We build flexible machining lines, and their machines are still loaded by hand crane.
We need a six-axis arm on a 12 m floor track, with a zero-point pallet gripper, that can go into every line we sell.

1. Volume is 40 a year. Build cost without the control cabinet should stay under €120,000.
2. Payload is 210 kg at the tool flange, gripper and pallet included. Reach is 2.5 m from the arm's upright axis to the wrist's centre.
3. The carriage runs at 0.67 m/s. The arm's axes, from base to flange, turn at 120, 105, 110, 140, 140 and 220°/s.
4. The carriage travels at least 9 m. The track is no wider than 1.5 m on the floor.
5. Nothing brought into the hall is longer than 4.5 m or heavier than 2 t. The floor is up to 20 mm out of level, and we pour no foundations.
6. Pallets are 500 x 500 mm and sit on four zero-point chucks on a 444 mm square, so their underside belongs to the machine. Workpieces weigh up to 90 kg and have a flange with eight M12 holes on a 404 mm circle.
7. The tool flange follows ISO 9409-1-125-6-M10.
8. A pallet stays held if air or power fails, in any position of the arm.
9. It works two shifts among coolant spray and metal chips.
10. A control fault must not run the carriage off the track, or break the arm's main pieces at the end of an axis.
11. After a motor change a fitter restores the zero of an arm axis on site, with hand tools.
12. Supply is 400 V three-phase at 15 kW, and air at 6 bar.

---

**What the arm asks of the floor**

I start from the worst pose: arm stretched level, full payload. The pallet's middle ends up 582 mm beyond the wrist centre, so I count all 210 kg there. About the shoulder axis, A2, that is 2.06 kN x 2.73 m = 5.6 kNm. Link arm, forearm and wrist add about 4.4, which makes 10 kNm. The shoulder stands 350 mm out from the upright axis, so the carriage sees about 12 kNm.

Two rails 860 mm apart turn that into 14 kN up and down. Half of the moving 2 t adds 10 kN to each rail, so one carries about 24 kN and the other lifts with 4 to 5. Three size 45 blocks a side take this easily, as each bears about 100 kN at rest. They clamp the rail from both sides, so the lift is harmless.

**Twelve metres in pieces of four**

At about 300 kg a metre, a one-piece bed would weigh 3.6 t and break both transport limits. Three 4 m sections weigh about 1.2 t each. Every section is two hollow-section beams, 120 x 200 x 6, with cross members, ribs and 25 mm seats for the rails, all S235. A cast bed would need a 4 m pattern for 120 castings a year. Sawn and laser-cut steel needs none, and that serves the cost aim.

Welding bends a section, so its seats start 5 mm thicker. After stress relief they go to an outside gantry mill and are then ground in one set-up. Rails and racks bridge the splices, which two 16 mm dowels hold in line.

Each section stands on ten jack screws. Their lock nuts have 55 mm of thread engaged, so a 20 mm dip in the floor leaves 35 on an M20 stud.

Width decides where the energy chain goes. The floor plates reach 1,324 mm across. A 256 mm trough beside the feet would make 1,580, which is too wide, and one over them would cover the jack screws, so the chain lies between the beams.

For the drive I consider a ball screw. With a 20 mm lead it turns at 2,010 rpm, while a 50 mm screw 12 m long whirls below 100. A rack has no such limit. A 25-tooth pinion advances 333 mm a turn, so through 20:1 the motor runs at 2,410 rpm. Its 30 Nm at standstill give 30 x 20 / 0.053 m x 0.8 = 9 kN, and the 16 Nm left at 3,000 rpm give 4.8. Moving 2 t at 1 m/s² takes 2 kN, plus friction and the rotor's inertia.

**Ten kilonewton-metres at the shoulder**

A 5,000 Nm reducer can't hold 10 kNm. A larger one would bring a larger motor and a heavier column. I put a hydropneumatic cylinder on a 230 mm crank behind the link arm instead. It pulls with 18 to 27 kN and should leave the drive 4,600 Nm at most. A2 and A3 can then share one reducer, 221:1. A3 needs about 4 kNm.

One 180 mm servo serves track, A1, A2 and A3, and one 110 mm servo serves the wrist. Two motor types instead of seven help the cost aim.

| Axis | Ratio | Motor rpm at rated speed | Rated torque at standstill |
|---|---|---|---|
| A1 | 186 | 3,710 | 4,400 Nm |
| A2 | 221 | 3,870 | 5,000 Nm |
| A3 | 221 | 4,050 | 5,000 Nm |
| A4, A5 | 164 | 3,830 | 1,360 Nm |
| A6 | 101 | 3,700 | 735 Nm |

All stay under the motors' 4,500 rpm. A1 lifts nothing but must swing about 3,200 kg m². Its peak of 11,000 Nm brings that to 120°/s in 0.6 s, or in about 0.7 s if it may draw only 15 kW.

At 40 a year, sand casting beats welded boxes: one pattern replaces much fitting, and the ribs and bosses come with it. Base, column and link arm are ductile iron. The forearm loads both A2 and A3, so it is A356 aluminium, and so is the swing frame at the wrist.

**A slim wrist, its motors behind the elbow**

Motors in the wrist would put 24 kg a metre out from A3. I set them behind the elbow, where they balance part of the forearm. Three concentric shafts of 44, 30 and 15 mm run forward from them. The price is gears: spur pairs of 37 and 75 teeth for A4 and A5, mitre gears at the joints, and three spur gears in the swing frame's cheek for A6.

The full payload at the pallet's middle asks 2.06 x 0.582 = 1.2 kNm of A5, and as much of A4 with the wrist bent square. Both give 1.36. A6 can carry the payload 0.35 m off its axis. The neck is about 90 mm high and 84 wide, with a 38 mm core. A5's peak of 3.4 kNm bends it to about 50 MPa, close to the fatigue limit of sand-cast aluminium, so the wrist housing is ductile iron. The mastering bush's hole in the neck's top can treble that stress, so fatigue there has still to be worked out.

**Holding a pallet without air**

The chucks own the underside, so the gripper takes the pallet by a stud in its side. Jaws closed by air would drop it when the air fails. Eight springs lock these jaws, and air only opens them.

The springs give 8 x 450 = 3.6 kN. A 1-in-7 wedge and 30° flanks turn that into 3.6 x 7 / tan 30° = 44 kN without friction, and about 17 kN with friction at 0.1. The load's moment, 2.06 kN x 250 mm over pads 55 mm off centre, pulls with 9.4 kN. To open, 6 bar less the cleaning nozzles' 0.75 press on 158 cm² with 8.3 kN, against 5.9 from the compressed springs.

A solid pallet would weigh 95 kg. With a gripper of about 29 kg and the fixture it would leave less than 90 kg for the workpiece, so I hollow it to 57 kg.

**When control fails**

Two polyurethane buffers at each track end take 480 J, but the carriage brings 640 at full speed. A cam therefore trips a switch 250 mm before them. The brake acts after 0.1 s, or 67 mm, and its 11 kN need 58 mm more.

On the arm, crumple buffers work at 140 kN. A1's absorbs 140 x 0.052 = 7.3 kJ against 7.0. Those on A2 and A3 absorb 5.6 against 4.9 and 1.7.

**Lines, assembly and service**

The arm's motor and encoder cables make a slack turn in the base and rise through A1's hollow reducer. Those of A3 to A6 go on round the column's tail and through the link arm. The gripper's supply follows in a second conduit outside it. Rotary feed-throughs at A4 and A6 let both turn a full turn either way.

The bed is levelled and spliced first, then gets rails and racks. The carriage slides on from one end before stops and covers go on. Base and column follow, then the counterbalance, the link arm, and the forearm with its wrist. The arm's harnesses, the gripper and the lids come last. Each wrist motor comes off by itself. Every arm axis has a hardened bush in both of its links, and a two-pin gauge enters the pair at only one angle in a turn.

**Check against the brief**

- Cost: not costed, which has to be done before release. Shared motors and reducers, sand castings and the sawn-steel bed serve it.
- Payload: to be tested. The wrist reducers are made to order and their ratings unproved. A tall workpiece eats into A4's and A5's margin. Holding its worst pose, A2 draws 4,600 / 221 / 1.5 = 13.9 A, and its cable is laid out for 14. Lifting draws more, and 4,600 Nm is only 8% under the rating on estimated weights, so weights and mean current have to be worked out.
- Reach: met, 2,500 mm.
- Speeds: met, with all motors below 4,500 rpm. The A5 and A6 motors also turn with A4, but that adds less than 50 rpm.
- Travel: met, 10.0 m between the controller's limits. Width: met, 1,324 mm.
- Transport: met, 4.0 m and about 1.2 t. Floor: 20 mm met, with 35 mm of thread left. Doing without foundations isn't shown: the pull on the feet's M16 resin anchors has to be worked out for the hall's slab.
- Pallet and workpiece: sizes met, with stud threads on a 444 mm square and eight M12 on 404 mm; weight met, with about 115 kg left for the workpiece. Access is to be tested at each machine: the gripper reaches 10 mm below the pallet's underside and the wrist 44, so the table must leave that room beside the chucks.
- Tool flange: met, six M10 on 125 mm with an 80 mm pilot and a 10 mm pin hole.
- Held without air or power: met with new jaws, 17 kN against 9.4, and the valve needs power to open them. With tolerances and wear used up, 10 kN remain, and a tall workpiece on a tipped gripper can pull with more, so worn jaws have to be tested. At A5's peak torque, about 28 kN, the pallet can lift off its pads, but new jaws hold 44 kN. As the feed-throughs have no wire to spare, a sensor on the piston, which moves seven times as far as the jaws, must cut their locked signal and so bar the lift before wear brings their hold below the largest pull. That limit has to be worked out, and jaws will be renewed sooner.
- Coolant and chips: to be tested. The rack lies open, as does the innermost 7.5 mm of each rail, and the blocks' wipers must cope. For two shifts, the life of reducers, gears and blocks isn't shown and needs a sum.
- Control fault: missed on A5, which has no hard stop, so a fault can drive the gripper or the pallet into the forearm. A5 needs a hard stop with a buffer between wrist housing and swing frame; the energy it must take has to be worked out. The end of a gripper turned a quarter by A6 can meet the forearm from about 110°, so the controller's limits lie at 100° either way, and the stop must end the swing within the 10° between. The rest is to be tested. The track relies on switch and brake, A1's buffer has 4% in hand on estimated weights, and arm buffers are renewed after a crash. At 4,500 rpm A1 would bring 10 kJ, so before release the stop circuit must cut any drive above rated speed.
- Zero on site: to be tested. The bushes are in place, but the gauge still has to be made.
- Supply: voltage and air met, 15 kW to be tested. The motors' ratings add up to 27.5 kW, so they can't all work at full power together. The controller holds their joint draw to 15 kW, which may lengthen combined moves and also hard starts of A1, A2 or A3: at full speed A1's peak of 11,000 Nm, or the 12,250 of A2 or A3, takes 22 to 24 kW alone.

The model that follows doesn't yet have A5's hard stop or the sensor for worn jaws. We won't release the arm until both are in. The power limit is a setting of the controller, and no arm goes to work without it.

design.py (build123d, millimetres) builds the pieces and their assembly, and ends with product, the parts list, where each made piece names the folder of its shop programs. Its other words: bodies: what moves as one, the first standing still; joins: how the copies of a body hold; joints: a tree, each at 0 in the pose drawn; holds_by: the pair that keeps a setting, or hand, or load; stops: copies that meet at the end of a range; loops: pins that close a linkage; couples: gears, screws, belts and cables; followers: pushed along until they touch; springs: their two ends; order: each copy with the way it comes from, and how far; show: about six seconds of the product at work; stands: false if it is held, hung or bolted down; mounted: what a wall, door or bench holds; pushed: stays until it is moved on; yearly: how many are made in a year; spec: the ratings, loads, sizes and flows of such a product; drives: what moves each axis; tools: tool points with their payload; harnesses: wires and cables with their ends, holds and runs, cut to length. Part 1 of 6:

FILE: design.py
"""Six-axis arm (210 kg, 2.5 m reach) on a 12 m floor track, with a zero-point pallet gripper."""
import math
from bisect import bisect
from collections import defaultdict, namedtuple
from functools import cache
from itertools import accumulate, product as grid

from build123d import *


X, Y, Z = Vector(1, 0, 0), Vector(0, 1, 0), Vector(0, 0, 1)
ORIGIN = Vector(0, 0, 0)
CUT = Mode.SUBTRACT

# ---------------------------------------------------------------- how holes and turned outlines are written

PITCH = {3: 0.5, 4: 0.7, 5: 0.8, 6: 1, 8: 1.25, 10: 1.5, 12: 1.75, 16: 2, 20: 2.5}  # ISO 261, coarse
CORE = {3: 2.5, 4: 3.3, 5: 4.2, 6: 5, 8: 6.8, 10: 8.5, 12: 10.2, 16: 14, 20: 17.5}
CLEAR = {3: 3.4, 4: 4.5, 5: 5.5, 6: 6.6, 8: 9, 10: 11, 12: 13.5, 16: 17.5, 20: 22}  # ISO 273, medium
HEAD = {5: 10, 6: 11, 8: 15, 10: 18, 12: 20, 16: 26, 20: 40}  # counterbores and spot faces
Drilled = namedtuple("Drilled", "kind at along d depth through")
Round = namedtuple("Round", "outer bore", defaults=[()])
Teeth = namedtuple("Teeth", "module count start end")
Keyway = namedtuple("Keyway", "width to")
Key = namedtuple("Key", "width length sunk")
Bolts = namedtuple("Bolts", "m count circle")


def both(size, about=0):
    return about - size, about + size


def row(count, pitch):
    return [(k - (count - 1) / 2) * pitch for k in range(count)]


def facing(at, axis, x=None):
    """A plane at a point, with its normal along an axis."""
    return Plane(Vector(at), x or (Z if abs(axis.X) > 0.9 else X), axis)


def aim(at, axis, x=None):
    return facing(at, axis, x).location


def circle(bolts, plane=Plane.XY):
    """The points of a bolt circle, which straddle the plane's x."""
    turns = [2 * math.pi * (k + 0.5) / bolts.count for k in range(bolts.count)]
    return [plane.from_local_coords((bolts.circle / 2 * math.cos(t), bolts.circle / 2 * math.sin(t), 0)) for t in turns]


def plain(points, along, d, depth, through=True, kind="drill"):
    return [Drilled(kind, Vector(p), along, d, depth, through) for p in points]


def clear(points, along, m, depth):
    return plain(points, along, CLEAR[m], depth)


def tapped(points, along, m, depth, through=False):
    return plain(points, along, m, depth, through, "tap")


def reamed(points, along, d, depth, through=False):
    return plain(points, along, d, depth, through, "ream")


def jig_reamed(points, along, d, depth):
    """Blind, and reamed down to the drill's point."""
    return plain(points, along, d, depth, False, "jig")


def sunk(holes, m, depth, above=0):
    """Counterbores, or spot faces that start above a cast face."""
    return [Drilled("flat", h.at - h.along * above, h.along, HEAD[m], depth + above, False) for h in holes]


def polar(r, degrees, y=0):
    """A point about the y axis, from x toward z."""
    return Vector(r, y, 0).rotate(Axis.Y, -degrees)


def stepped(start, *steps):
    """An outline of (diameter, place) from steps (diameter, where it ends)."""
    ends = [start, *(end for _, end in steps)]
    return [p for (d, end), begin in zip(steps, ends) for p in ((d, begin), (d, end))]


def broken(outline, way=1, edge=0.5):
    """The outline with its square outside corners chamfered; way is -1 for a bore."""
    far, out = -way * 1e4, []
    for a, b, c in zip([(far, outline[0][1]), *outline], outline, [*outline[1:], (far, outline[-1][1])]):
        if a[1] == b[1] and b[0] == c[0] and way * (b[0] - a[0]) > 6 * edge:
            out += [(b[0] - way * 2 * edge, b[1]), (b[0], b[1] + edge)]
        elif a[0] == b[0] and b[1] == c[1] and way * (b[0] - c[0]) > 6 * edge:
            out += [(b[0], b[1] - edge), (b[0] - way * 2 * edge, b[1])]
        else:
            out.append(b)
    return out


def lathed(outer, bore=()):
    return Round(broken(outer), broken(bore, -1) if bore else ())


def pressed(d):
    """The ground diameter that is pressed into a bore of d: twice the bore's tolerance over it."""
    return round(d + (0.03, 0.05, 0.06, 0.09)[bisect((19, 31, 65), d)], 2)


# ---------------------------------------------------------------- sizes: axes and pose

ROBOT_X, SEAT_Z = 5000, 550
SHOULDER_X, SHOULDER_Z, LINK_L, DROP, FOREARM_L, FLANGE_X = 350, 675, 1150, 41, 1000, 215
POSE = {"A1": -2, "A2": -113, "A3": 87, "A4": 0, "A5": 26, "A6": 0}
RANGE = {"A1": (-185, 185), "A2": (-141, -5), "A3": (-120, 155), "A4": (-360, 360), "A5": (-100, 100), "A6": (-360, 360)}  # the controller's limits; from 110 on A5 a gripper turned a quarter by A6 can meet the forearm
PLAY, WIDE_PLAY, SNUG = 0.05, 0.15, 0.01  # off a pilot's diameter; on a seat's that is too large to bore; tight at a bearing's rings and at keyed hubs that come off
EDGE_BREAK = 0.25  # of cut edges that a hand meets
DRAFT, STOCK, END_STOCK = math.tan(math.radians(1.5)), 4, 5.5  # of castings; END_STOCK: at the parting, on faces that need draft
WELD_STOCK = 5  # on the seats of bed and riser, which are machined after welding and stress relief

# ---------------------------------------------------------------- sizes: bed

SECTIONS, SECTION_L, END_T = 3, 4000, 20
BED_L, BEAM_L = SECTIONS * SECTION_L, SECTION_L - 2 * END_T
BED_Y, BED_Z = 502, 45  # half width; underside
SOLE_W, SOLE_T = 150, 15
BEAM_W, BEAM_H, BEAM_WALL = 120, 200, 6  # EN 10219 hollow section
SEAT_W, SEAT_T, SEAT_STOCK = 230, 25, 0.4  # the gantry mill leaves SEAT_STOCK on both seats of a welded section, which are then ground in one set-up
BEAM_Z, INNER_Y = BED_Z + SOLE_T, BED_Y - SOLE_W
DECK_Z = BEAM_Z + BEAM_H
RAIL_Z = DECK_Z + SEAT_T
END_TOP = RAIL_Z - 1  # the end plates stay clear of rails and rack
RIB_W, END_RIB_W, RIB_T = 70, 200, SOLE_W - BEAM_W
FEET, FOOT_PITCH = 5, 940
FOOT_XS, RIB_XS = row(FEET, FOOT_PITCH), row(2 * FEET - 3, FOOT_PITCH / 2)
CROSS_W, CROSS_H, CROSS_WALL = 80, 40, 5
CROSS_XS, BEARER_XS = row(5, 900), row(5, 880)
FLOOR_L, FLOOR_W, FLOOR_T, JACK_Y = 210, 200, 25, 562
SHELF_L, SHELF_W, SHELF_T, SHELF_LEVEL = 170, 100, 20, 55
GUSSET_L, GUSSET_H, GUSSET_T, GUSSET_LAND = 80, 45, 10, 6
FOOT_BACK_T = 20
JACK_M, JACK_L, NUT_H, LOCK_D, LOCK_H, LOCK_AF, LOCK_FLAT = 20, 130, 18, 38, 60, 32, 16
LOCK_NUT = lathed(stepped(0, (LOCK_D, LOCK_H)))
LOCK_THREAD = tapped([(0, 0, LOCK_H)], -Z, JACK_M, LOCK_H, True)
FLOOR_THREAD = tapped([(0, 0, FLOOR_T)], -Z, JACK_M, FLOOR_T, True)
ANCHOR_HOLES = plain(grid(both(70), [60], [FLOOR_T]), -Z, 18, FLOOR_T)  # for M16 resin anchors
RAIL_Y, RAIL_W, RAIL_H, RAIL_SUNK = 430, 45, 38, 17  # size 45 profile rail, ISO 12090-1
RAIL_XS = row(38, 105)
RAIL_HOLES = clear(grid(RAIL_XS, [0], [RAIL_H]), -Z, 12, RAIL_H)
RACK_L, RACK_W, RACK_MODULE, RACK_TEETH, RACK_Y, RACK_BOLT_Y, RACK_SUNK = 1000, 39, 4, 75, 279, 21, 11  # RACK_Y: the pitch line
RACK_PITCH = RACK_L / RACK_TEETH
HELIX = math.acos(math.pi * RACK_MODULE / RACK_PITCH)
RACK_BOLT_PITCH = 125
RACK_BOLT_XS = row(RACK_L // RACK_BOLT_PITCH, RACK_BOLT_PITCH)
RACK_HOLES = clear(grid(RACK_BOLT_XS, [RACK_BOLT_Y], [RACK_W]), -Z, 10, RACK_W)
# rails and racks bridge the splices; the rack and its rail lie against dowels, and the other rail is set parallel to them from the carriage
DATUM_PINS = jig_reamed(grid(row(8, 500), [edge + 4 - BED_Y for edge in (RAIL_Y + RAIL_W / 2, RACK_Y + RACK_W - RACK_MODULE)]), -Z, 8, 14)
COVER_T, COVER_W, COVER_TOP, COVER_H = 3, 90, 415, 150
COVER_FOLD = [(COVER_T, -COVER_H), (COVER_T, 0), (COVER_T - COVER_W, 0)]
COVER_XS, COVER_BOLT_Z = [x for foot in FOOT_XS for x in both(20, foot)], 276
COVER_HOLES = clear(grid(COVER_XS, [COVER_T], [COVER_BOLT_Z - COVER_TOP]), -Y, 6, COVER_T)
COVER_TOP_HOLES = clear(grid(COVER_XS, [COVER_T - COVER_W / 2], [0]), -Z, 6, COVER_T)
SEAT_HOLES = (tapped([(x % SECTION_L - SECTION_L / 2, RAIL_Y - BED_Y, 0) for x in RAIL_XS], -Z, 12, SEAT_T, True)
              + tapped(grid(COVER_XS, [0], [COVER_BOLT_Z - RAIL_Z]), -Y, 6, 12))
RACK_SEAT_HOLES = SEAT_HOLES + DATUM_PINS + tapped(grid(row(SECTION_L // RACK_BOLT_PITCH, RACK_BOLT_PITCH), [RACK_Y + RACK_BOLT_Y - BED_Y], [0]), -Z, 10, SEAT_T, True)
DECK_T, DECK_Y, DECK_LIP = 3, (-45, 270), 40
DECK_FOLD = [(DECK_Y[1], 0), (DECK_Y[0], 0), (DECK_Y[0], -DECK_LIP)]
BEARER_Z, BEARER_Y = DECK_Z - DECK_T, -30  # top and free end of the deck's bearers
DECK_BOLT_YS = (0, 240)
DECK_HOLES = clear(grid(BEARER_XS, DECK_BOLT_YS, [0]), -Z, 5, DECK_T)
BEARER_HOLES = tapped(grid([0], DECK_BOLT_YS, [0]), -Z, 5, CROSS_WALL, True)
TROUGH_Y, TROUGH_W, TROUGH_H, TROUGH_T = -175, 256, 125, 2  # sunk, so that the carriage clears the chain: depth
TROUGH_FOLD = [(1, 0), (TROUGH_W / 2, 0), (TROUGH_W / 2, TROUGH_H)]  # one of its two angles
TROUGH_Z = BED_Z + CROSS_H
SPLICE_HOLES = clear([*grid((60, 280), (90, 190), [END_T]), (-327, 90, END_T), (-327, 190, END_T)], -Z, 16, END_T)
SPLICE_DOWELS = reamed(grid((280, -327), [140], [END_T]), -Z, 16, END_T, True)  # reamed through both plates with the seats in line
STOP_BEARER_W, STOP_BEARER_T = 100, 40
STOP_X, STOP_L, STOP_W, STOP_H = 75, 90, 250, 70
STOP_FOOT_W, STOP_T, STOP_FACE_H = 170, 15, 60
BUFFER_Y, BUFFER_Z, BUFFER_D, BUFFER_L = 42, 365, 55, 50
STOP_FACE_X = STOP_X - STOP_L / 2 + GUSSET_L
BUFFER_X = STOP_FACE_X + STOP_T
STOP_CORNERS, STOP_SUNK = clear(grid(both(28), both(105), [STOP_H]), -Z, 8, STOP_H), 16
STOP_HOLES = clear(grid([0], both(BUFFER_Y), [STOP_H]), -Z, 16, STOP_H) + STOP_CORNERS + sunk(STOP_CORNERS, 8, STOP_SUNK)
STOP_FOOT_HOLES = clear(grid([0], both(BUFFER_Y), [STOP_T]), -Z, 16, STOP_T)
STOP_BEARER_HOLES = (tapped(grid([STOP_X - END_T], both(BUFFER_Y), [0]), -Z, 16, STOP_BEARER_T, True)
                     + tapped([(STOP_X - END_T + h.at.X, h.at.Y) for h in STOP_CORNERS], -Z, 8, 20))
STOP_FACE_HOLES = tapped(grid(both(BUFFER_Y), [BUFFER_Z - DECK_Z - STOP_H - STOP_T], [STOP_T]), -Z, 10, STOP_T, True)
END_DECK_L, END_DECK_Y = 480, (-INNER_Y, DECK_Y[0] - 1)
END_BEARER_XS = (200, END_DECK_L - CROSS_W / 2)
CHAIN_W, CHAIN_H, CHAIN_R, CHAIN_PITCH, CHAIN_SIDE, CHAIN_BAR = 230, 54, 99, 78, 12, (30, 4)
CHAIN_BEND_X, CHAIN_LINKS = 800, (140, 3)  # links in the lower and the upper run, as it lies with the carriage at its left stop
CHAIN_Z = TROUGH_Z + TROUGH_T + CHAIN_H / 2
CHAIN_END_X = CHAIN_BEND_X + CHAIN_LINKS[0] * CHAIN_PITCH
TOW_L, TRUNK_D = 50, 42
TOW_HOLES = clear(grid([0], both(80), [CHAIN_H / 2]), -Z, 8, CHAIN_H)
TROUGH_HOLES = clear(grid(both(CHAIN_END_X + TOW_L / 2 - BED_L + SECTION_L / 2), [TOW_HOLES[1].at.Y], [TROUGH_T]), -Z, 8, TROUGH_T)
PORT_D = 70  # where cables pass the feed plate and the carriage plate
BED_EARTH, EARTH_COLLAR = tapped([(0, 150, END_T)], -Z, 6, END_T, True), 4

# ---------------------------------------------------------------- sizes: carriage (x from the robot's axis)

BLOCK_L, BLOCK_W, BLOCK_H, BLOCK_FLANGE = 140, 120, 60, 18  # size 45 flanged block, screwed from below
BLOCK_XS = (-900, -250, 400)
BLOCK_HOLES = clear(grid(both(40), both(50), [BLOCK_H]), -Z, 10, BLOCK_FLANGE)
BLOCK_PORT_X = 60  # the oil port in the top of an end cap
BLOCK_EDGE_Y, REBATE = RAIL_Y - BLOCK_W / 2, 2  # each row of blocks lies against a milled shoulder
PLATE_X, PLATE_Y, PLATE_T, PLATE_Z = (-1060, 485), 497, 40, RAIL_Z + BLOCK_H - REBATE
PLATE_TOP = PLATE_Z + PLATE_T
PLATE_WINDOWS = [(-470, 0, 240, 400), (130, -100, 440, 240), (130, 160, 440, 120)]  # middle and size: for the cables, and to save weight
RISER_X, RISER_Y, RISER_T, SKIRT_H, SKIRT_T = (-665, 485), 505, 25, 90, 10
POST_D, POST_H = 70, SEAT_Z - RISER_T - PLATE_TOP
POSTS = list(grid((-580, -310, 0, 310), both(342)))
POST = lathed(stepped(0, (POST_D, POST_H)))
POST_THREAD = tapped([ORIGIN], Z, 16, 30)
PINION_TEETH, FELT_TEETH, PINION_W, FELT_STUD = 25, 18, 35, 16
PINION_R, FELT_R = (n * RACK_PITCH / 2 / math.pi for n in (PINION_TEETH, FELT_TEETH))
DRIVE, FELT = Vector(-905, RACK_Y - PINION_R), Vector(-730, RACK_Y - FELT_R)
SLIDER_W, SLIDER_T, SLIDER_SLOT, WASHER_T = 250, 20, 6, 2.5
END_WASHER_D, END_WASHER_T = 70, 6  # takes the helical teeth's thrust of 3.2 kN
PINION_Z = RAIL_Z + (RACK_W - PINION_W) / 2
OUTPUT_END = PINION_Z + 0.5 - PLATE_TOP - SLIDER_T
OUTPUT_THREAD = tapped([(0, 0, OUTPUT_END)], Z, 12, 28)
GEARBOX_W, GEARBOX_H, GEARBOX_PILOT, GEARBOX_FLANGE, GEARBOX_RATIO = 180, 100, 160, 15, 20
GEARBOX_HOLES = clear(circle(Bolts(12, 4, 215), Plane.XY.offset(GEARBOX_FLANGE)), -Z, 12, GEARBOX_FLANGE)
SLIDER_THREADS = tapped([(h.at.X, h.at.Y, SLIDER_T) for h in GEARBOX_HOLES], -Z, 12, SLIDER_T, True)
SLIDER_SLOTS = clear(grid(both(101), both(98), [SLIDER_T]), -Z, 12, SLIDER_T)
OILER, OILER_BASE, OILER_Z = Vector(-920, -250), (225, 380), (35, 50)
OILER_HOLES = clear(grid(both(95), (60, 165), [OILER_Z[1]]), -Z, 8, OILER_Z[1])
TRAVEL = (BUFFER_X + BUFFER_L - ROBOT_X - PLATE_X[0], BED_L - BUFFER_X - BUFFER_L - ROBOT_X - PLATE_X[1])
TOW = Vector(CHAIN_BEND_X + CHAIN_LINKS[1] * CHAIN_PITCH + TOW_L / 2 - ROBOT_X - TRAVEL[0], TROUGH_Y, CHAIN_Z + 2 * CHAIN_R)
TOW_PAD = PLATE_Z - TOW.Z - CHAIN_H / 2
# A cam beside the near rail trips a switch 250 before each pair of buffers; from there on the stop circuit allows 0.25 m/s, which is 90 J.
# From full speed (640 J with the rotor) the brake alone, 11 kN after 0.1 s, stops the carriage in 125. The controller's limits lie 50 before the buffers.
SWITCH_W, SWITCH_X, SWITCH_Y = 40, (-45, 20), -318
SWITCHES = [Pos(-60, SWITCH_Y) * Rot(0, 0, -90), Pos(420, SWITCH_Y)]
CAM_L, CAM_T, CAM_Y, CAM_LEAD = 300, 10, (-385, -300), 250
CAM_XS = [ROBOT_X + end + at.position.X + side * (CAM_LEAD - CAM_L / 2) for end, at, side in zip(TRAVEL, SWITCHES, (1, -1))]
CAM_HOLES = clear(grid(both(100), [-370], [CAM_T]), -Z, 6, CAM_T)
RAIL_SEAT_HOLES = SEAT_HOLES + tapped([(SECTION_L / 2 - x % SECTION_L - h.at.X, -h.at.Y - BED_Y) for x in CAM_XS for h in CAM_HOLES], -Z, 6, 14)
SWITCH_HOLES = clear(grid((-35, -15), [0], [-SWITCH_W]), Z, 5, SWITCH_W)
TIE_H = 12
PLATE_TIES = [(-240, 60), (-615, 60), (60, -270), (250, -300)]
DISTRIBUTOR, DISTRIBUTOR_SIZE, OUTLET_XS = Vector(-640, -40), (80, 40, 20), row(4, 16)  # meters the oil to the six blocks and the felt wheel
DISTRIBUTOR_HOLES = clear(grid(both(32), [0], [DISTRIBUTOR_SIZE[2]]), -Z, 6, DISTRIBUTOR_SIZE[2])
OIL_TIES, OIL_Z, ELBOW_L = [(DISTRIBUTOR.X + 8, 200, 90), (-300, 270, 0), (330, 270, 0)], 10, 16  # x, y and heading on each side
BLOCK_PORTS = [Vector(x + BLOCK_PORT_X, y, PLATE_T) for y in both(RAIL_Y) for x in BLOCK_XS]
DECK_PORT = Vector(-725, 60)  # cables of motor and lubricator
PLATE_BLOCK_HOLES = tapped([(x + h.at.X, y + h.at.Y, REBATE) for x in BLOCK_XS for y in both(RAIL_Y) for h in BLOCK_HOLES], Z, 10, 24)
PLATE_POST_HOLES = clear(POSTS, Z, 16, PLATE_T)
PLATE_CLAMP_HOLES = clear(grid((-1020, -620, -160, 440), both(160), [PLATE_T]), -Z, 6, PLATE_T)  # they hold it on the mill
PLATE_HOLES = (PLATE_BLOCK_HOLES + PLATE_POST_HOLES
               + tapped([(DRIVE.X + h.at.X, DRIVE.Y + h.at.Y, PLATE_T) for h in SLIDER_SLOTS], -Z, 12, 24)
               + tapped([(OILER.X + h.at.X, OILER.Y + h.at.Y, PLATE_T) for h in OILER_HOLES], -Z, 8, 24)
               + tapped([(TOW.X, TOW.Y + h.at.Y, 0) for h in TOW_HOLES], Z, 8, 16)
               + tapped([(at * Pos(h.at.X, 0)).position for at in SWITCHES for h in SWITCH_HOLES], Z, 5, 12)
               + tapped([(DISTRIBUTOR.X + h.at.X, DISTRIBUTOR.Y, PLATE_T) for h in DISTRIBUTOR_HOLES] + [(x, side * y, PLATE_T) for x, y, _ in OIL_TIES for side in (1, -1)], -Z, 6, 12)
               + tapped(BLOCK_PORTS, -Z, 6, 8) + plain(BLOCK_PORTS, -Z, CORE[6], PLATE_T - REBATE)
               + tapped(PLATE_TIES, Z, 6, 12) + tapped([FELT], Z, 10, PLATE_T, True))


Servo = namedtuple("Servo", "frame flange pilot spigot bolts stator brake length cap shaft reach key seal sockets")
BIG = Servo(180, 20, 114.3, 4, Bolts(12, 4, 200), 230, 285, 330, 150, 35, 58, Key(10, 45, 7), (117, 2), 30)
SMALL = Servo(110, 12, 95, 3, Bolts(8, 4, 130), 165, 205, 240, 96, 19, 40, Key(6, 30, 3.5), (98, 2), 19)
Reducer = namedtuple("Reducer", "d flange sunk pilot back case output face spigot out bore seal ratio")
A1_UNIT = Reducer(570, 60, 0, 480, 20, Bolts(16, 16, 528), 460, 115, 0, Bolts(16, 12, 380), 138, (484, 4), 52)
MAIN_UNIT = Reducer(325, 26, 0, 280, 65, Bolts(12, 16, 303), 250, 45, 100, Bolts(16, 12, 190), 0, (282, 2), 221)
# the wrist's three are built to order for its housings
A4_UNIT = Reducer(232, 89, 49, 180, 12, Bolts(10, 12, 206), 170, 105, 70, Bolts(10, 10, 142), 60, (184, 2), 81)
A5_UNIT = Reducer(208, 58, 31, 150, 14, Bolts(8, 16, 189), 166, 65, 60, Bolts(12, 12, 130), 0, (170, 2), 81)  # by friction (0.15) its case holds 5400 N m and its output 6400
A6_UNIT = Reducer(208, 33, 9, 120, 10, Bolts(8, 12, 184), 160, 45, 0, Bolts(10, 6, 125), 0, (138, 2), 101)  # ISO 9409-1-125-6-M10
SPIGOT_H, MAIN_SEAT, FLANGE_PILOT = 5, 16, 80
# The hard stops of A1, A2 and A3 are met OVERRUN past the controller's limits, where the stop circuit has cut the drives. Their buffers crumple at 140 kN, and are renewed after a crash.
# From rated speed, stretched out and with the rotor, A1 brings 7.0 kJ into a buffer of 7.3; A2 brings 4.9 with its fall, and A3 1.7, into one of 5.6.
# Spigots and hardened dowels (220 kN each) take that force in shear, and the screws only hold the pieces down
OVERRUN, CUSHION_D, CUSHION_STUD = 2, 36, 8
Cushion = namedtuple("Cushion", "length stroke")
ARM_CUSHION, A1_CUSHION = Cushion(66, 40), Cushion(80, 52)
STOP_DOWEL, STOP_DOWEL_L = 20, 60
STOP_DOWEL_SEAT = STOP_DOWEL - 0.02  # reamed under size in the castings, so that every dowel sits tight
DOG_R, DOG_D, DOG_H, DOG_FLOOR, DOG_SEAT, STOP_BOSS_D, STOP_BOSS_H = 205, 64, 42, 20, (50, 21), 86, 72  # DOG_SEAT: diameter and depth
DOG = lathed(stepped(1 - DOG_SEAT[1], (DOG_SEAT[0] - PLAY, 0), (DOG_D, DOG_H)), stepped(1 - DOG_SEAT[1], (CLEAR[20], DOG_FLOOR), (32, DOG_H)))
CUSHION_TURN, CUSHION_Z = 35, 20  # a buffer lies along the dog's path half way through its stroke
CUSHION_SEATS = [facing(Vector(DOG_R, side * (ARM_CUSHION.stroke / 2 - ARM_CUSHION.length - DOG_D / 2), CUSHION_Z).rotate(Axis.Z, side * CUSHION_TURN),
                        (Y * side).rotate(Axis.Z, side * CUSHION_TURN), Z) for side in (1, -1)]
DOG_MEETS = CUSHION_TURN + math.degrees(math.asin(ARM_CUSHION.stroke / 2 / DOG_R))  # from the middle of the buffers' block
WEDGE_X, WEDGE_NOSE, WEDGE_FACE, WEDGE_H, WEDGE_SUNK = (168, 252), 40, 24, 38, 17
WEDGE_BOLTS, WEDGE_DOWELS = clear(grid([194], both(18), [WEDGE_H]), -Z, 16, WEDGE_H), reamed(grid([230], both(24), [WEDGE_H]), -Z, STOP_DOWEL + 0.02, WEDGE_H, True)
WEDGE_THREADS = [h for at in CUSHION_SEATS for h in tapped([at.origin], -at.z_dir, 6, CUSHION_STUD + 2)]
WEDGE_HOLES = WEDGE_BOLTS + sunk(WEDGE_BOLTS, 16, WEDGE_SUNK) + WEDGE_DOWELS
STOP_PAD_X, STOP_PAD_W, STOP_PAD_T = (145, 262), 140, 50  # the cast pad under that block
A4_KEY, A5_KEY, SHORT_KEY, A3_KEY = Key(12, 28, 3.9), Key(8, 18, 3.1), Key(5, 14, 3), Key(10, 45, 5)
KEY_FORMS = {5: (5, 2.3), 6: (6, 2.8), 8: (5, 2), 10: (8, 3.3), 12: (6, 2.2)}  # width: height and t2; DIN 6885-1, and on the two tubes the low form of DIN 6885-3
GEAR_GRADE = 5  # ISO 1328, of all spur gears
Mitre = namedtuple("Mitre", "teeth pitch front hub nose back bore key")
BIG_MITRE, SMALL_MITRE = Mitre(28, 70, 26, 45, 36, 58, 30, None), Mitre(20, 40, 14, 26, 19, 34, 15, SHORT_KEY)
MITRE_FLATS, MITRE_RECESS = 28, (35, 40.5)  # the large one is driven by four flats, behind a recess: diameter, and its floor from the apex
BEARINGS = {"6002": (15, 32, 9), "6906": (30, 47, 9), "6808": (40, 52, 7), "1910": (50, 72, 12), "6812": (60, 78, 10)}  # ISO 15
BEARING_NAMES = {**dict.fromkeys(BEARINGS, "sealed ball bearing {} C3"), "6812": "sealed ball bearing {}", "1910": "cylindrical roller bearing NJ {}"}  # C3 where both rings sit tight; the NJ has its rib toward the cheek
HOUSINGS = {number: (outside - SNUG, width) for number, (_, outside, width) in BEARINGS.items()}  # M7 seats: diameter and depth
HOUSINGS["6812"] = (BEARINGS["6812"][1] + SNUG, BEARINGS["6812"][2])  # H7: it slides in, and is clamped


def keyway(bore, key):
    return Keyway(key.width, bore / 2 + KEY_FORMS[key.width][1])


def twin_seats(start, end):
    """A bore with a 6002 at each end and a shoulder between them."""
    d, width = HOUSINGS["6002"]
    return stepped(start, (d, start + width), (28, end - width), (d, end))


def motor_holes(servo):
    return clear(circle(servo.bolts, Plane.XY.offset(servo.flange)), -Z, servo.bolts.m, servo.flange)


def case_holes(unit):
    return clear(circle(unit.case, Plane.XY.offset(unit.flange)), -Z, unit.case.m, unit.flange)


def threads_for(bolts, plane, depth=None, through=False):
    return tapped(circle(bolts, plane), -plane.z_dir, bolts.m, depth or 2 * bolts.m + 2, through)


def wedge_seat(plane):
    """The holes for a block of buffers that stands on the plane."""
    under = lambda holes: [plane.from_local_coords((h.at.X, h.at.Y, 0)) for h in holes]
    return tapped(under(WEDGE_BOLTS), -plane.z_dir, 16, 33) + reamed(under(WEDGE_DOWELS), -plane.z_dir, STOP_DOWEL_SEAT, 36)


def holes_for(bolts, plane, depth):
    return clear(circle(bolts, plane), -plane.z_dir, bolts.m, depth)


# ---------------------------------------------------------------- sizes: base frame and connector box (from the seat)

BASE_FOOT, BASE_FOOT_T, BASE_H, BASE_FLANGE_Z = [(405, 285), (285, 405)], 32, 215, 180
BASE_DRUM = [(670, 20), (590, BASE_H)]
BASE_WING = [([(345, 200), (200, 400)], 28), ([(210, 170), (82, 385)], 200)]
BASE_ROOM = [(646, 0), (572, BASE_FLANGE_Z)]
BASE_WING_ROOM = [([(338, 192), (202, 386)], 0), ([(200, 165), (80, 371)], 185)]
FORK_Y, FORK_Z, FORK_W, FORK_H = 288, 132, 140, 76
BOX_X, BOX_PAD_W, BOX_PAD_H = -345, 250, 200
WINDOW_Z, WINDOW_W, WINDOW_H = 115, 170, 110
A1_SEAT = Plane.XY.offset(BASE_H)
BASE_BOLTS = clear([*grid(both(365), both(275), [BASE_FOOT_T - 2]), *grid(both(275), both(365), [BASE_FOOT_T - 2])], -Z, 20, BASE_FOOT_T - 2)
BASE_DOWELS, DOWEL_D = [(320, 320), (-320, -320)], 16
FlatPin = namedtuple("FlatPin", "d shank head play waist edge")  # the second of two dowels: it stops turning, and leaves their distance free
LARGE_PIN, SMALL_PIN = FlatPin(DOWEL_D, 20, 20, PLAY, 10, 1.5), FlatPin(8, 9, 19, SNUG, 5, 0.7)
# A1's hard stop: a lug under the column's tail throws a lever on the base's front over, and drives it into a buffer. The buffer stands near the lug,
# so that the lug bears 110 kN, the pivot 30 and the lever 200 MPa
TRAIL_X, TRAIL_PAD_W, TRAIL_PAD_YS, TRAIL_Z, TRAIL_L, TRAIL_W, TRAIL_T, TRAIL_SWING = 355, 60, row(3, 125), 80, 326, 80, 40, 23.5
BRACKET_T, BRACKET_HALF = 25, [(160, 40), (280, 190), (280, 240), (160, 310)]
PIVOT_D, PIVOT_PLAY, PIVOT_SPIGOT, PIVOT_L = 44, 0.3, 36, 47
PIVOT = lathed(stepped(1 - BRACKET_T, (PIVOT_SPIGOT - PIVOT_PLAY, 0), (PIVOT_D - PIVOT_PLAY, TRAIL_T + 1), (60, PIVOT_L)), stepped(1 - BRACKET_T, (CLEAR[20], PIVOT_L)))
PIVOT_HOLE = clear([Z * PIVOT_L], -Z, 20, PIVOT_L + BRACKET_T - 1)
TRAIL_REACH, TRAIL_MID, ABUTMENT = 230, 30, (56, TRAIL_T, 60)  # the buffers' line from the pivot; the lever's swing half way through their stroke
TRAIL_LAG = math.radians(TRAIL_MID - TRAIL_SWING)
TRAIL_BACK = A1_CUSHION.length + TRAIL_W / 2 / math.cos(TRAIL_LAG) - (TRAIL_REACH - CUSHION_D / 2 + 4) * math.tan(TRAIL_LAG)
ABUTMENTS = [Pos(0, TRAIL_Z, BRACKET_T + TRAIL_T / 2) * Rot(0, 0, -side * TRAIL_MID) * aim((side * TRAIL_BACK, TRAIL_REACH, 0), X * -side, Y) for side in (1, -1)]
ABUTMENT_THREAD = tapped([ORIGIN], -Z, 6, CUSHION_STUD + 2)
BRACKET_BOLTS = clear(grid(TRAIL_PAD_YS[::2], (70, 170), [BRACKET_T]), -Z, 20, BRACKET_T)
BRACKET_DOWELS = reamed(grid(TRAIL_PAD_YS[::2], [120], [BRACKET_T]), -Z, STOP_DOWEL + 0.02, BRACKET_T, True)
TRAIL_HOLES = (tapped([(TRAIL_X, 0, TRAIL_Z), *((TRAIL_X, h.at.X, h.at.Y) for h in BRACKET_BOLTS)], -X, 20, 34)
               + jig_reamed([(TRAIL_X, h.at.X, h.at.Y) for h in BRACKET_DOWELS], -X, STOP_DOWEL_SEAT, STOP_DOWEL_L - BRACKET_T + 1))
BOX_BOLTS = list(grid([BOX_X], both(105), (70, 165)))
BASE_HOLES = (BASE_BOLTS + sunk(BASE_BOLTS, 20, 0, 3) + reamed(BASE_DOWELS, Z, DOWEL_D + 0.02, BASE_FOOT_T, True)
              + threads_for(A1_UNIT.case, A1_SEAT, BASE_H - BASE_FLANGE_Z, True) + tapped(BOX_BOLTS, X, 8, 16) + TRAIL_HOLES)
RISER_HOLES = (tapped([(h.at.X, h.at.Y, RISER_T) for h in BASE_BOLTS], -Z, 20, RISER_T, True)
               + reamed([(x, y, RISER_T) for x, y in BASE_DOWELS], -Z, DOWEL_D, RISER_T, True))
RISER_WINDOW = (-470, 235, 160, 130)  # under the plugs
BOX_Z, BOX_H, BOX_W, BOX_DEEP, BOX_T, BOX_SIDE_T = 40, 310, 380, (212, 125), 3, 12  # depth at the floor and at the top
BOX_FOLD = [(-BOX_DEEP[0], 0), (0, 0), (0, BOX_H), (1 - BOX_DEEP[1], BOX_H)]
BOX_LEAN = math.atan2(BOX_DEEP[0] - BOX_DEEP[1], BOX_H - 2 * BOX_T)
PANEL_H = (BOX_H - 2 * BOX_T) / math.cos(BOX_LEAN)
PANEL = facing((-sum(BOX_DEEP) / 2, 0, BOX_H / 2), Vector(-math.cos(BOX_LEAN), 0, math.sin(BOX_LEAN)), -Y)
BOX_SIDE_Y = (BOX_W - BOX_SIDE_T) / 2
PANEL_BOLT_YS, BOX_EDGE_XS = row(3, 125), (-30, -95)
PANEL_HOLES = clear(grid(both(BOX_SIDE_Y), PANEL_BOLT_YS, [BOX_T]), -Z, 5, BOX_T)
OUTLET, OUTLET_SIZE = Vector(-105, 0), (130, 290)
OUTLET_HOLES = clear(grid(both(52), both(132), [4]), -Z, 5, 4)
OUTLET_BOLTS = clear([(OUTLET.X + h.at.X, h.at.Y, 0) for h in OUTLET_HOLES], Z, 5, BOX_T)
BOX_EDGE_HOLES = clear(grid(BOX_EDGE_XS, both(BOX_SIDE_Y), [0]), Z, 5, BOX_T) + clear(grid(BOX_EDGE_XS, both(BOX_SIDE_Y), [BOX_H]), -Z, 5, BOX_T)
BOX_BACK_HOLES = clear([(-BOX_T, y, z - BOX_Z) for _, y, z in BOX_BOLTS], X, 8, BOX_T)
INLETS = {"Motor": (-140, 58, 60), "Data": (-55, 75, 25), "Control": (-140, 125, 16), "Air": (-135, 180, 16)}  # in the far side, open to the hand: x, z, thread
BOX_EARTH = tapped([(-28, BOX_SIDE_T / 2, 40)], -Y, 6, BOX_SIDE_T, True)
BOARD_L, BOARD_W, BOARD_T, BOARD_GAP = 150, 90, 1.6, 8
BOARD_HOLES = plain(grid(both(BOARD_L / 2 - 6), both(BOARD_W / 2 - 6), [BOARD_T]), -Z, 3.2, BOARD_T)
BOARD_SEAT = facing((-68, -BOX_SIDE_T / 2, 195), -Y, Z)
# 19 Ah keep the six encoders' turn counts for 130 days at 1 mA each, with 3.2 V behind diode and resistor
CELL_SIZE, CELL_FOOT = (68, 38, 40), 3
CELL_SEAT = facing((BOARD_SEAT.origin.X, BOX_SIDE_T / 2, BOARD_SEAT.origin.Z + BOARD_HOLES[-1].at.X), Y)
CELL_HOLES = plain(grid(both(BOARD_HOLES[-1].at.Y), [0], [CELL_FOOT]), -Z, 3.2, CELL_FOOT)
BOX_SIDE_HOLES = (tapped(grid(BOX_EDGE_XS, [0], [BOX_T]), Z, 5, 12) + tapped(grid(BOX_EDGE_XS, [0], [BOX_H - BOX_T]), -Z, 5, 12)
                  + tapped([PANEL.from_local_coords((0, y, 0)) for y in PANEL_BOLT_YS], -PANEL.z_dir, 5, 12)
                  + tapped([BOARD_SEAT.from_local_coords((h.at.X, h.at.Y, 0)) for h in BOARD_HOLES], Y, 3, BOX_SIDE_T, True))
BASE_CLAMP, BASE_CLAMP_YS = Vector(-255, 0, 95), (22, -30)  # cable set and energy supply
BASE_CLAMP_HOLES = clear(grid([0], both(70), [10]), -Z, 8, 10)
RISER_HOLES += tapped([(BASE_CLAMP.X, h.at.Y, RISER_T) for h in BASE_CLAMP_HOLES], -Z, 8, 14)
SEAM = 0.6  # where a bought holder's hinged lid shuts; the cable set is laid into the open holders with its plugs on
SET_D, SUPPLY_D, THIN_D, THICK_D, LOOP_D = 37, 15, 42, 54, 31  # the two bundles bare, their conduits, and the gripper's conduit

# ---------------------------------------------------------------- sizes: rotating column (rows: x, z from and to, -y from and to, fullness, parting)

COLUMN_ROWS = [(-470, 470, 610, -130, 135, 3, 0), (-330, 390, 610, -215, 145, 4, 0), (-170, 345, 600, -255, 145, 5, 0), (30, 345, 600, -255, 145, 5, 0),
               (230, 360, 680, -180, 130, 4, 0), (380, 410, 700, -115, 110, 3, 0), (490, 500, 700, -70, 70, 3, 0)]
COLUMN_ENDS, COLUMN_WALL, TAIL_X = dict(start=(50, "flat"), end=(60, "dome")), 13, -463
COLUMN_Z = BASE_H + A1_UNIT.face
COLUMN_DISC = [(540, COLUMN_Z - SPIGOT_H), (540, 362), (520, 372), (240, 384)]
WELL_X, WELL_Y, WELL_Z, A1_MOTOR_Z = (-280, 95), (-118, 150), 380, 392
CENTRE_TEETH, A1_TEETH = Teeth(2.5, 100, 121, 146), Teeth(2.5, 28, 0, 27)
A1_MOTOR_X = -CENTRE_TEETH.module * (CENTRE_TEETH.count + A1_TEETH.count) / 2
GEAR_ROOM_D, GEAR_ROOM_Z, PINION_ROOM_D = 266, 365, 82
A1_MOTOR = facing((A1_MOTOR_X, 0, A1_MOTOR_Z), Z, Y)
A1_PINION = lathed(stepped(0, (75, A1_TEETH.end), (56, 50)), stepped(0, (BIG.shaft, 50)))
A1_PINION_SCREW = tapped([(28, 0, 39)], -X, 6, 8, True)
GUIDE_D, GUIDE_WALL, GUIDE_Z = 120, 3, (200, 570)
GUIDE_SEAT_D, GUIDE_SEAT_Z = 122, (GEAR_ROOM_Z - 1, WELL_Z - 2)  # only this collar is pressed into the column
GUIDE_OUTLINE = [(d, z - GUIDE_Z[0]) for d, z in ((GUIDE_D - 3, GUIDE_Z[0]), (GUIDE_D, GUIDE_Z[0] + 4), (GUIDE_D, GUIDE_SEAT_Z[0] - 2), (pressed(GUIDE_SEAT_D), GUIDE_SEAT_Z[0]),
                                          (pressed(GUIDE_SEAT_D), GUIDE_SEAT_Z[1]), (GUIDE_D, GUIDE_SEAT_Z[1] + 2), (GUIDE_D, GUIDE_Z[1]))]
TUBE_SEAL, TUBE_SEAL_Z = (GUIDE_D, 3), -3  # an O-ring in the foot of the reducer's output, which turns with the tube, shuts the gear room: nothing rubs on the tube
CROWN_D, CROWN_Z, CROWN_GAP = 138, (-15, 30), 1  # in two halves, which close on the conduits
CROWN_XS = (-34, 27)
BRANCH, BRANCH_D, BRANCH_SLOT = (-12, 40), 27, 13  # the way of the four cables to the A1 and A2 motors, which are laid in from the thin conduit's seat
CROWN_WAYS = [Y.rotate(Axis.Z, turn) for turn in both(20)]
CROWN_HOLES = {side: [h for out in CROWN_WAYS for h in clear([out * side * CROWN_D / 2 + Z * CROWN_Z[0] / 2], out * -side, 5, (CROWN_D - GUIDE_D) / 2 + 1)] for side in (1, -1)}
GUIDE_THREADS = [h for out, side in grid(CROWN_WAYS, (1, -1))
                 for h in tapped([out * side * (GUIDE_D + 1) / 2 + Z * (GUIDE_Z[1] - GUIDE_Z[0] + CROWN_Z[0] / 2)], out * -side, 5, GUIDE_WALL + 1, True)]
MOUTH_D, MOUTH_Z, MOUTH_R = 100, (-10, 20), 8  # the cables turn into the tube over its rounded lip
SHOULDER = Vector(SHOULDER_X, 0, SHOULDER_Z)
A2_SEAT = facing(SHOULDER - Y * 185, -Y)
DRUM = [(334, -185), (370, -120), (420, -40), (428, 0), (420, 30), (300, 160)]
DRUM_LAND = facing(SHOULDER + Z * 208, Z)  # a flat that the casting stands on while its disc is milled
DRUM_ROOM = [(272, -150), (290, -148), (340, -110), (392, -36), (400, 0), (392, 26), (272, 152)]
BALANCER_Y, EYE_W, EYE_D, PIN_D, PIN_COLLAR = -205, 36, 84, 40, 7
PIN_SHANK, PIN_SEAT = 68, 80  # pressed length and depth of the seat, whose spare room takes the air
ANCHOR = Vector(-413, BALANCER_Y + EYE_W / 2 + PIN_COLLAR, 589)
ANCHOR_BOSS = [(84, ANCHOR.Y), (96, 0), (70, 40)]
TAIL_PAD, TAIL_PAD_SIZE = Vector(-325, 0, 650), (50, 150)
SIDE_PAD, SIDE_PAD_W = Vector(-125, -190, 440), 60
STAY_T, STAY_W = 10, 60
TAIL_BOLTS, SIDE_BOLTS = ([pad + Y * y for y in both(pitch / 2)] for pad, pitch in ((TAIL_PAD, 70), (SIDE_PAD, 36)))
A1_LUG, A1_LUG_L, A1_LUG_HALF = Vector(-412, 0, 356), 64, [(25, 0.7), (80, 151)]  # the middle of its underside, and its flared side
A2_STOP_HOLES = wedge_seat(A2_SEAT)
COLUMN_PLUGS = tapped(grid([0], both(95), [WELL_Z]), -Z, 10, WELL_Z - GEAR_ROOM_Z, True)  # the gear room's grease goes in and out
COLUMN_HOLES = (A2_STOP_HOLES + threads_for(A1_UNIT.out, facing(Z * COLUMN_Z, -Z), 29) + threads_for(BIG.bolts, A1_MOTOR, 18) + threads_for(MAIN_UNIT.case, A2_SEAT, 22)
                + tapped(TAIL_BOLTS + SIDE_BOLTS, -Z, 10, 20))
TWIN_H, TWIN_W, TWIN_ZS = 160, 40, (118, 46)  # holder of both conduits: heights of the thin and the thick one
TWINS = [Pos(-215, 335, TAIL_PAD.Z - TWIN_H) * Rot(0, 0, 170), Pos(-560, -135, TAIL_PAD.Z - TWIN_H) * Rot(0, 0, 285), Pos(SIDE_PAD.X, -460, SIDE_PAD.Z + STAY_T)]
TWIN_BOLT_YS = both(14)
TWIN_THREADS = tapped(grid([0], TWIN_BOLT_YS, [0]), Z, 6, 10) + tapped(grid([0], TWIN_BOLT_YS, [TWIN_H]), -Z, 6, 10)

# ---------------------------------------------------------------- sizes: link arm and counterbalance (from A2, x toward A3)

LINK_PARTING = -250
LINK_ROWS = [(x, *sizes, -LINK_PARTING) for x, *sizes in [
    (-90, -112, 112, 238, 272, (3, 6)), (10, -205, 190, 236, 330, (3, 6)), (130, -212, 192, 234, 388, (2.6, 5)), (260, -192, 166, 226, 392, (2.6, 4)),
    (500, -158, 128, 185, 388, (2.6, 3)), (770, -138, 112, 176, 384, (2.6, 3.5)), (940, -140, 124, 176, 380, (2.6, 4)), (1030, -142, 134, 178, 366, (2.8, 4)),
    (1160, -138, 138, 182, 272, (3, 5))]]
LINK_WALL, LINK_ROOM_X, HUB_CORE_D = 12, (55, 1040), 284
LINK_RIB = [(x, edge - 50, edge, -LINK_PARTING - 14, -LINK_PARTING + 20, 2.4, -LINK_PARTING) for x, edge in ((40, 232), (200, 198), (400, 156), (620, 129), (820, 104))]  # runs up the back from the lug
HUB_D, HUB_TOP, HUB_FLOOR, HUB_POCKET_D, HUB_MOUTH_D, HUB_LEDGE = 312, -281, 25, 224, 256, -275
A3_SEAT = facing(-Y * 125, -Y)
HUBS = [facing((x, seat.origin.Y - MAIN_UNIT.face, 0), -Y) for x, seat in ((0, A2_SEAT), (LINK_L, A3_SEAT))]
CAP_D, CAP_T, CAP_BOLTS = 253, 5, Bolts(6, 6, 238)
CAP_HOLES = holes_for(CAP_BOLTS, Plane.XY.offset(CAP_T), CAP_T)
RING_X, RING_H, RING_W, RING_FOOT = 70, 40, 36, 7  # holder of the thin conduit on a hub's cap
RING_HOLES = clear(grid([0], both(46), [RING_FOOT]), -Z, 5, RING_FOOT)
CAP_THREADS = tapped([(RING_X, h.at.Y, CAP_T) for h in RING_HOLES], -Z, 5, CAP_T, True)
TUNNEL_Y, TUNNEL_D = HUB_LEDGE - CAP_T - RING_H, 64
# The counterbalance pulls with 18 to 27 kN and is at dead centre with the link arm upright (A2 = -96). Of the -8700 to 10000 N m
# that weight and payload ask of A2 over the ranges of A2 and A3, it leaves the drive 4600 at most.
CRANK, LUG_D, LUG_TOP = Vector(0, HUBS[0].origin.Y, 230), 100, -325
LUG_ROOT, LUG_ROOT_D = Vector(15, -300, 185), 110
GUARD_XS, GUARD_PAD_Y, GUARD_H, GUARD_D, GUARD_WALL, BALL_X, HOLDER_W = (200, 870), -396, 54, 76, 2, 150, 40
HOLDER_HOLES = clear(grid([0], both(58), [10]), -Z, 8, 10)
HUB_BOLTS = [holes_for(MAIN_UNIT.out, hub.offset(HUB_FLOOR), HUB_FLOOR) for hub in HUBS]
CAP_SEATS = [facing((hub.origin.X, HUB_LEDGE, 0), -Y, way) for hub, way in zip(HUBS, (X, -X))]
DOGS = [facing(hub.origin + polar(DOG_R, turn), Y, polar(1, turn))
        for hub, turn in (*((HUBS[0], end + side * (OVERRUN + DOG_MEETS)) for end, side in zip(RANGE["A2"], (-1, 1))), (HUBS[1], 180))]

DOG_THREADS = tapped([dog.offset(-DOG_SEAT[1]).origin for dog in DOGS], -Y, 20, 33)
LINK_HOLES = (DOG_THREADS + [h for bolts in HUB_BOLTS for h in bolts + sunk(bolts, 16, 0, 4)] + [h for seat in CAP_SEATS for h in threads_for(CAP_BOLTS, seat, 12)]
              + tapped([(x, GUARD_PAD_Y, h.at.Y) for x in GUARD_XS for h in HOLDER_HOLES], Y, 8, 14))
CLIP_40, CLIP_15 = (37.5, 50, 1.75, 1.85), (14.3, 20, 1, 1.3)  # DIN 471: groove, outside, thickness, groove's width
PIN_GROOVE = PIN_COLLAR + EYE_W + 0.2
BALANCER_PIN = lathed(stepped(-PIN_SHANK, (pressed(PIN_D), 0), (50, PIN_COLLAR - 0.2), (PIN_D - PLAY, PIN_GROOVE + 6)))
BARREL_D, BARREL_BORE, BARREL_Z, ROD_D, BALL_D = 104, 56, (45, 455), 36, 128
BARREL_ROOM, RAM_Z = (59, 430), (75, 105)

# ---------------------------------------------------------------- sizes: arm (from A3, x along the forearm)

ARM_REAR, ARM_FRONT, ARM_WALL = -195, 590, 12
ARM_ROWS = [(ARM_REAR - 6, -220, 138, -92, 92, 5, 0), (-90, -218, 160, -114, 114, 4, 0), (40, -205, 160, -120, 120, 3.2, 0), (220, -182, 112, -124, 124, 2.5, 0),
            (400, -166, 86, -122, 122, 2.1, 0), (ARM_FRONT + 6, -159, 77, -118, 118, 2.05, 0)]
ARM_ROOM_X = (-130, 560)
AXIS = Vector(0, 0, -DROP)
A4_SEAT, A3_MOTOR = facing(AXIS + X * ARM_FRONT, X), facing(Y * 135, Y, -X)
ELBOW = [(336, A3_SEAT.origin.Y), (346, 0), (330, 40), (250, 105), (246, A3_MOTOR.origin.Y)]
ELBOW_ROOM = [(272, -100), (284, -98), (284, -62), (200, -40)]
WHEEL_TEETH, DRIVER_TEETH, WRIST_MODULE, FACE_W = 75, 37, 2, 18
MOTOR_PITCH = WRIST_MODULE * (WHEEL_TEETH + DRIVER_TEETH) / 2
WHEEL_D, DRIVER_D = WRIST_MODULE * (WHEEL_TEETH + 2), WRIST_MODULE * (DRIVER_TEETH + 2)
CHAMBER_X, DRIVER_ROOM_D, SEAL_BOSS = -149, 106, (96, -123)  # SEAL_BOSS: diameter and end
BULKHEAD_SEAL, HUB_SEAL, STUB_SEAL = (58, 72, 8), (43, 53, 4), (40, 47, 4)  # they keep the oil in the spur gears' chamber: bore, outside, width
MOTOR_PLATE, MOTOR_PLATE_T, MOTOR_PLATE_R = (352, 180), 20, 50
MOTOR_X = ARM_REAR - MOTOR_PLATE_T
FLOATING_SEAT = (HOUSINGS["6808"][0], HOUSINGS["6808"][1] + 1.5)  # the A5 shaft is located in the wrist housing, and its rear bearing floats
MOTOR_ZS = {"A4": MOTOR_PITCH, "A6": 0, "A5": -MOTOR_PITCH}
MOTOR_PLATE_POINTS, MOTOR_PLATE_DOWELS = [*grid(both(62), both(74)), *grid(both(125), both(69))], [(92, 72), (-92, -72)]
MOTOR_PLATE_BOLTS = clear(MOTOR_PLATE_POINTS, Z, 8, MOTOR_PLATE_T)
OIL_PLUGS = tapped(grid([0], both(68)), Z, 10, MOTOR_PLATE_T, True)  # at the oil's level with the forearm level; it drains with the forearm upright
MOTOR_PLATE_HOLES = (MOTOR_PLATE_BOLTS + reamed(MOTOR_PLATE_DOWELS, Z, 8.02, MOTOR_PLATE_T, True) + OIL_PLUGS
                     + [h for z in MOTOR_ZS.values() for h in threads_for(SMALL.bolts, facing(X * z, -Z), MOTOR_PLATE_T, True)])
A5_WHEEL_X, A4_WHEEL_X, DRIVER_X = -192, -171, MOTOR_X + 5
A5_SHOULDER = 43  # the A5 shaft is pressed home against it
A5_WHEEL = lathed(stepped(-18, (40 + SNUG, -3), (HUB_SEAL[0], 0), (WHEEL_D, FACE_W), (HUB_SEAL[0], 72)), stepped(-18, (36, 40), (28.5, A5_SHOULDER), (30, 72)))
A4_WHEEL = lathed(stepped(0, (WHEEL_D, FACE_W), (65, 24), (60 + SNUG, 38), (BULKHEAD_SEAL[0], 88)), stepped(0, (HUB_SEAL[1], HUB_SEAL[2] + 1), (44, 88)))
A4_BEARING_X = A4_WHEEL_X + 24
# This bearing locates the A4 wheel and shaft both ways: a retainer holds its outer ring on the seat's shoulder, and a snap ring its inner ring on the wheel's
RETAINER_D, RETAINER_T, RETAINER_BOLTS = (106, 72), A4_BEARING_X - CHAMBER_X, Bolts(5, 4, 94)
RETAINER_HOLES = holes_for(RETAINER_BOLTS, Plane.XY.offset(RETAINER_T), RETAINER_T)
A4_WHEEL_HOLES = plain(circle(RETAINER_BOLTS), Z, 11, FACE_W)  # the retainer's screws go in through them
CLIP_60, A4_GROOVE = (58.4, 63, 1.5, 1.6), A4_BEARING_X + BEARINGS["6812"][2] - A4_WHEEL_X
DRIVER_L = {"A4": A4_WHEEL_X + FACE_W - DRIVER_X, "A5": A5_WHEEL_X + FACE_W - DRIVER_X}
DRIVERS = {axis: lathed(stepped(0, (40, long - FACE_W), (DRIVER_D, long)), stepped(0, (SMALL.shaft, long))) for axis, long in DRIVER_L.items()}
DRIVER_SCREW = tapped([(20, 0, 9)], -X, 6, 8, True)
MUFF_L, MUFF_STEP = 56.9, 36  # the A6 shaft's gear is pressed on until the shaft floats 0.1 between its thrust bearings
MUFF = lathed(stepped(0, (31, MUFF_L)), stepped(0, (SMALL.shaft, MUFF_STEP), (15, MUFF_L)))
# The A6 shaft runs in the honed bore of the A5 shaft: a needle cup at its gear, three sealed ball bearings behind that, and a thrust bearing at each end.
# It turns at 3700 rpm and would whirl between them from 15000; both shafts together, on the A5 shaft's three bearings, whirl from 6000.
NEEDLE_CUP, STEADY_BEARING, THRUST_BEARING, STEADY_ZS = (15, 22, 12), (15, 21, 4), (15, 28, 4), (355, 690, 1025)  # bore, outside, width
CUP_SEAT_L = NEEDLE_CUP[2] + 0.5
# The first A6 mitre gear stands on the wrist housing, as its mate does: through its thrust bearing, a setting ring, the large mitre gear and that gear's bearing.
# The ring is ground to the depth measured at assembly, which sets the pair's mounting distance to 0.03
SETTING_RING = (MITRE_RECESS[0] - 0.5, 16.5, MITRE_RECESS[1] - SMALL_MITRE.back - THRUST_BEARING[2])  # outside, bore, thickness
Shaft = namedtuple("Shaft", "d bar wall start end key seats")  # bar, wall: of the stock; seats: (diameter, from, to), counted back from the far end if negative
RELIEF, WHEEL_BITE, LEAD_IN = 0.05, 0.51, 2  # a side: between the seats, and the most that is ground off the stock; each seat's taper
A4_SHAFT = Shaft(44, 44.45, 6, A4_WHEEL_X + 56, ARM_FRONT + 20, A4_KEY, [(pressed(44), 0, 34), (44 - PLAY, -36, None)])
NECK_BEARING_Z = ARM_FRONT + A4_UNIT.face + SPIGOT_H - A5_WHEEL_X - A5_SHOULDER
A5_SHAFT = Shaft(30, 31, 5, A5_WHEEL_X + A5_SHOULDER, FOREARM_L - MITRE_RECESS[1] - 1.5, A5_KEY, [(pressed(30), 0, 31), (30 + SNUG, NECK_BEARING_Z - 3, NECK_BEARING_Z + 12), (30 + SNUG, -38, None)])
A5_FLATS_L = BIG_MITRE.back - FOREARM_L + A5_SHAFT.end + 1  # they leave a wall of 3 round the needle cup
A6_SHAFT = Shaft(15, 15.875, 0, DRIVER_X + 37, FOREARM_L - 15, SHORT_KEY, [(pressed(15), 0, 26), *((15 + SNUG, z - 3, z + 7) for z in STEADY_ZS), (15 + SNUG, -50, None)])
CROSS_SHAFT = Shaft(15, 15.875, 0, 15, 125.5, SHORT_KEY, [(15 + SNUG, 0, 31), (15 + SNUG, 77, None)])
CROSS_THREAD, GEAR_WASHER = tapped([Z * (CROSS_SHAFT.end - CROSS_SHAFT.start)], -Z, 5, 12), (18, 5.5, 2)  # ISO 7094
KEY_MARGIN = 2
A3_SHAFT_L = A3_MOTOR.origin.Y - A3_SEAT.origin.Y - MAIN_UNIT.back + BIG.reach - 6
A3_SHAFT = lathed(stepped(0, (BIG.shaft, A3_SHAFT_L - 85), (pressed(BIG.shaft), A3_SHAFT_L - 55)))
A3_MUFF = lathed(stepped(0, (56, 84)), stepped(0, (BIG.shaft, 84)))  # ends 3 short of the motor's face
A3_MUFF_SCREW = tapped([(28, 0, 60)], -X, 6, 8, True)
A3_KEYS = [(A3_KEY, 28), (Key(10, 25, 5), A3_SHAFT_L - 70)]
FLANK_Y, FLANK_XS, FLANK_Z, FLANK_D = 130, (350, 450), -DROP, 34
KBOX_Z, SADDLE_XS, SADDLE = 185, (-130, 150), (36, 120)
SADDLE_BOLTS = list(grid(SADDLE_XS, both(30), [KBOX_Z]))
A3_STOP = facing(A3_SEAT.origin, -Y, polar(1, sum(RANGE["A3"]) / 2))
ARM_HOLES = (wedge_seat(A3_STOP) + threads_for(MAIN_UNIT.case, A3_SEAT, 22) + threads_for(BIG.bolts, A3_MOTOR, 18) + threads_for(A4_UNIT.case, A4_SEAT) + threads_for(RETAINER_BOLTS, facing(AXIS + X * A4_BEARING_X, -X))
             + tapped([(ARM_REAR, -y, z - DROP) for z, y in MOTOR_PLATE_POINTS], X, 8, 22) + reamed([(ARM_REAR, -y, z - DROP) for z, y in MOTOR_PLATE_DOWELS], X, 8, 12)
             + tapped(SADDLE_BOLTS, -Z, 10, 22) + tapped(grid(FLANK_XS, [-FLANK_Y], [FLANK_Z]), Y, 10, 24, True) + tapped(grid(FLANK_XS, [FLANK_Y], [FLANK_Z]), -Y, 10, 24, True))
HOSE_PLATE_T, FITTING_L = 8, 38
FITTINGS = {"thin": (Vector(258, -FLANK_Y - HOSE_PLATE_T, 150), THIN_D), "thick": (Vector(400, -FLANK_Y - HOSE_PLATE_T, 140), THICK_D)}
SHELF_X, SHELF_Y, SHELF_Z, SHEET_T = (290, 490), 255, (-65, 65), 3  # the white plate on the forearm's left
SHELF_FOLD = [(SHELF_Y, SHELF_Z[1]), (FLANK_Y, SHELF_Z[1]), (FLANK_Y, SHELF_Z[0])]
LOOP_FOOT = Vector(335, 215, SHELF_Z[1])
KBOX_PLAN = [(220, -90), (220, 370), (-390, 370), (-530, 250), (-530, 30), (-390, -90)]
KBOX_T, KBOX_H, KBOX_RIM, KBOX_BEVEL, HOOD_T, HOOD_R, FRAME_L = 8, 130, 14, 28, 3, 12, 40
KBOX_Y = (KBOX_PLAN[0][1] + KBOX_PLAN[1][1]) / 2
HOOD_X, HOOD_GAP = KBOX_PLAN[0][0] - FRAME_L, 0.5
HOOD_POINTS = [*grid((140, -110, -360), both(KBOX_Y - KBOX_PLAN[0][1] + KBOX_RIM / 2, KBOX_Y)), (KBOX_PLAN[3][0] - KBOX_RIM / 2, KBOX_Y)]
HOOD_HOLES = clear([(x, y, HOOD_T) for x, y in HOOD_POINTS], -Z, 5, HOOD_T)
FRAME_PORTS = {"in": (Vector(FRAME_L, 30, 45), SUPPLY_D), "out": (Vector(FRAME_L, 310, 45), LOOP_D)}
SPARE_PORTS, SPARE_D, SPARE_L = [Vector(FRAME_L, y, 92) for y in both(20)], 16, 45  # capped, for a second tool's air
GLAND_WALL, PUSH_FIT = 5, 0.2  # PUSH_FIT: on a plastic or rubber-coated plug's diameter
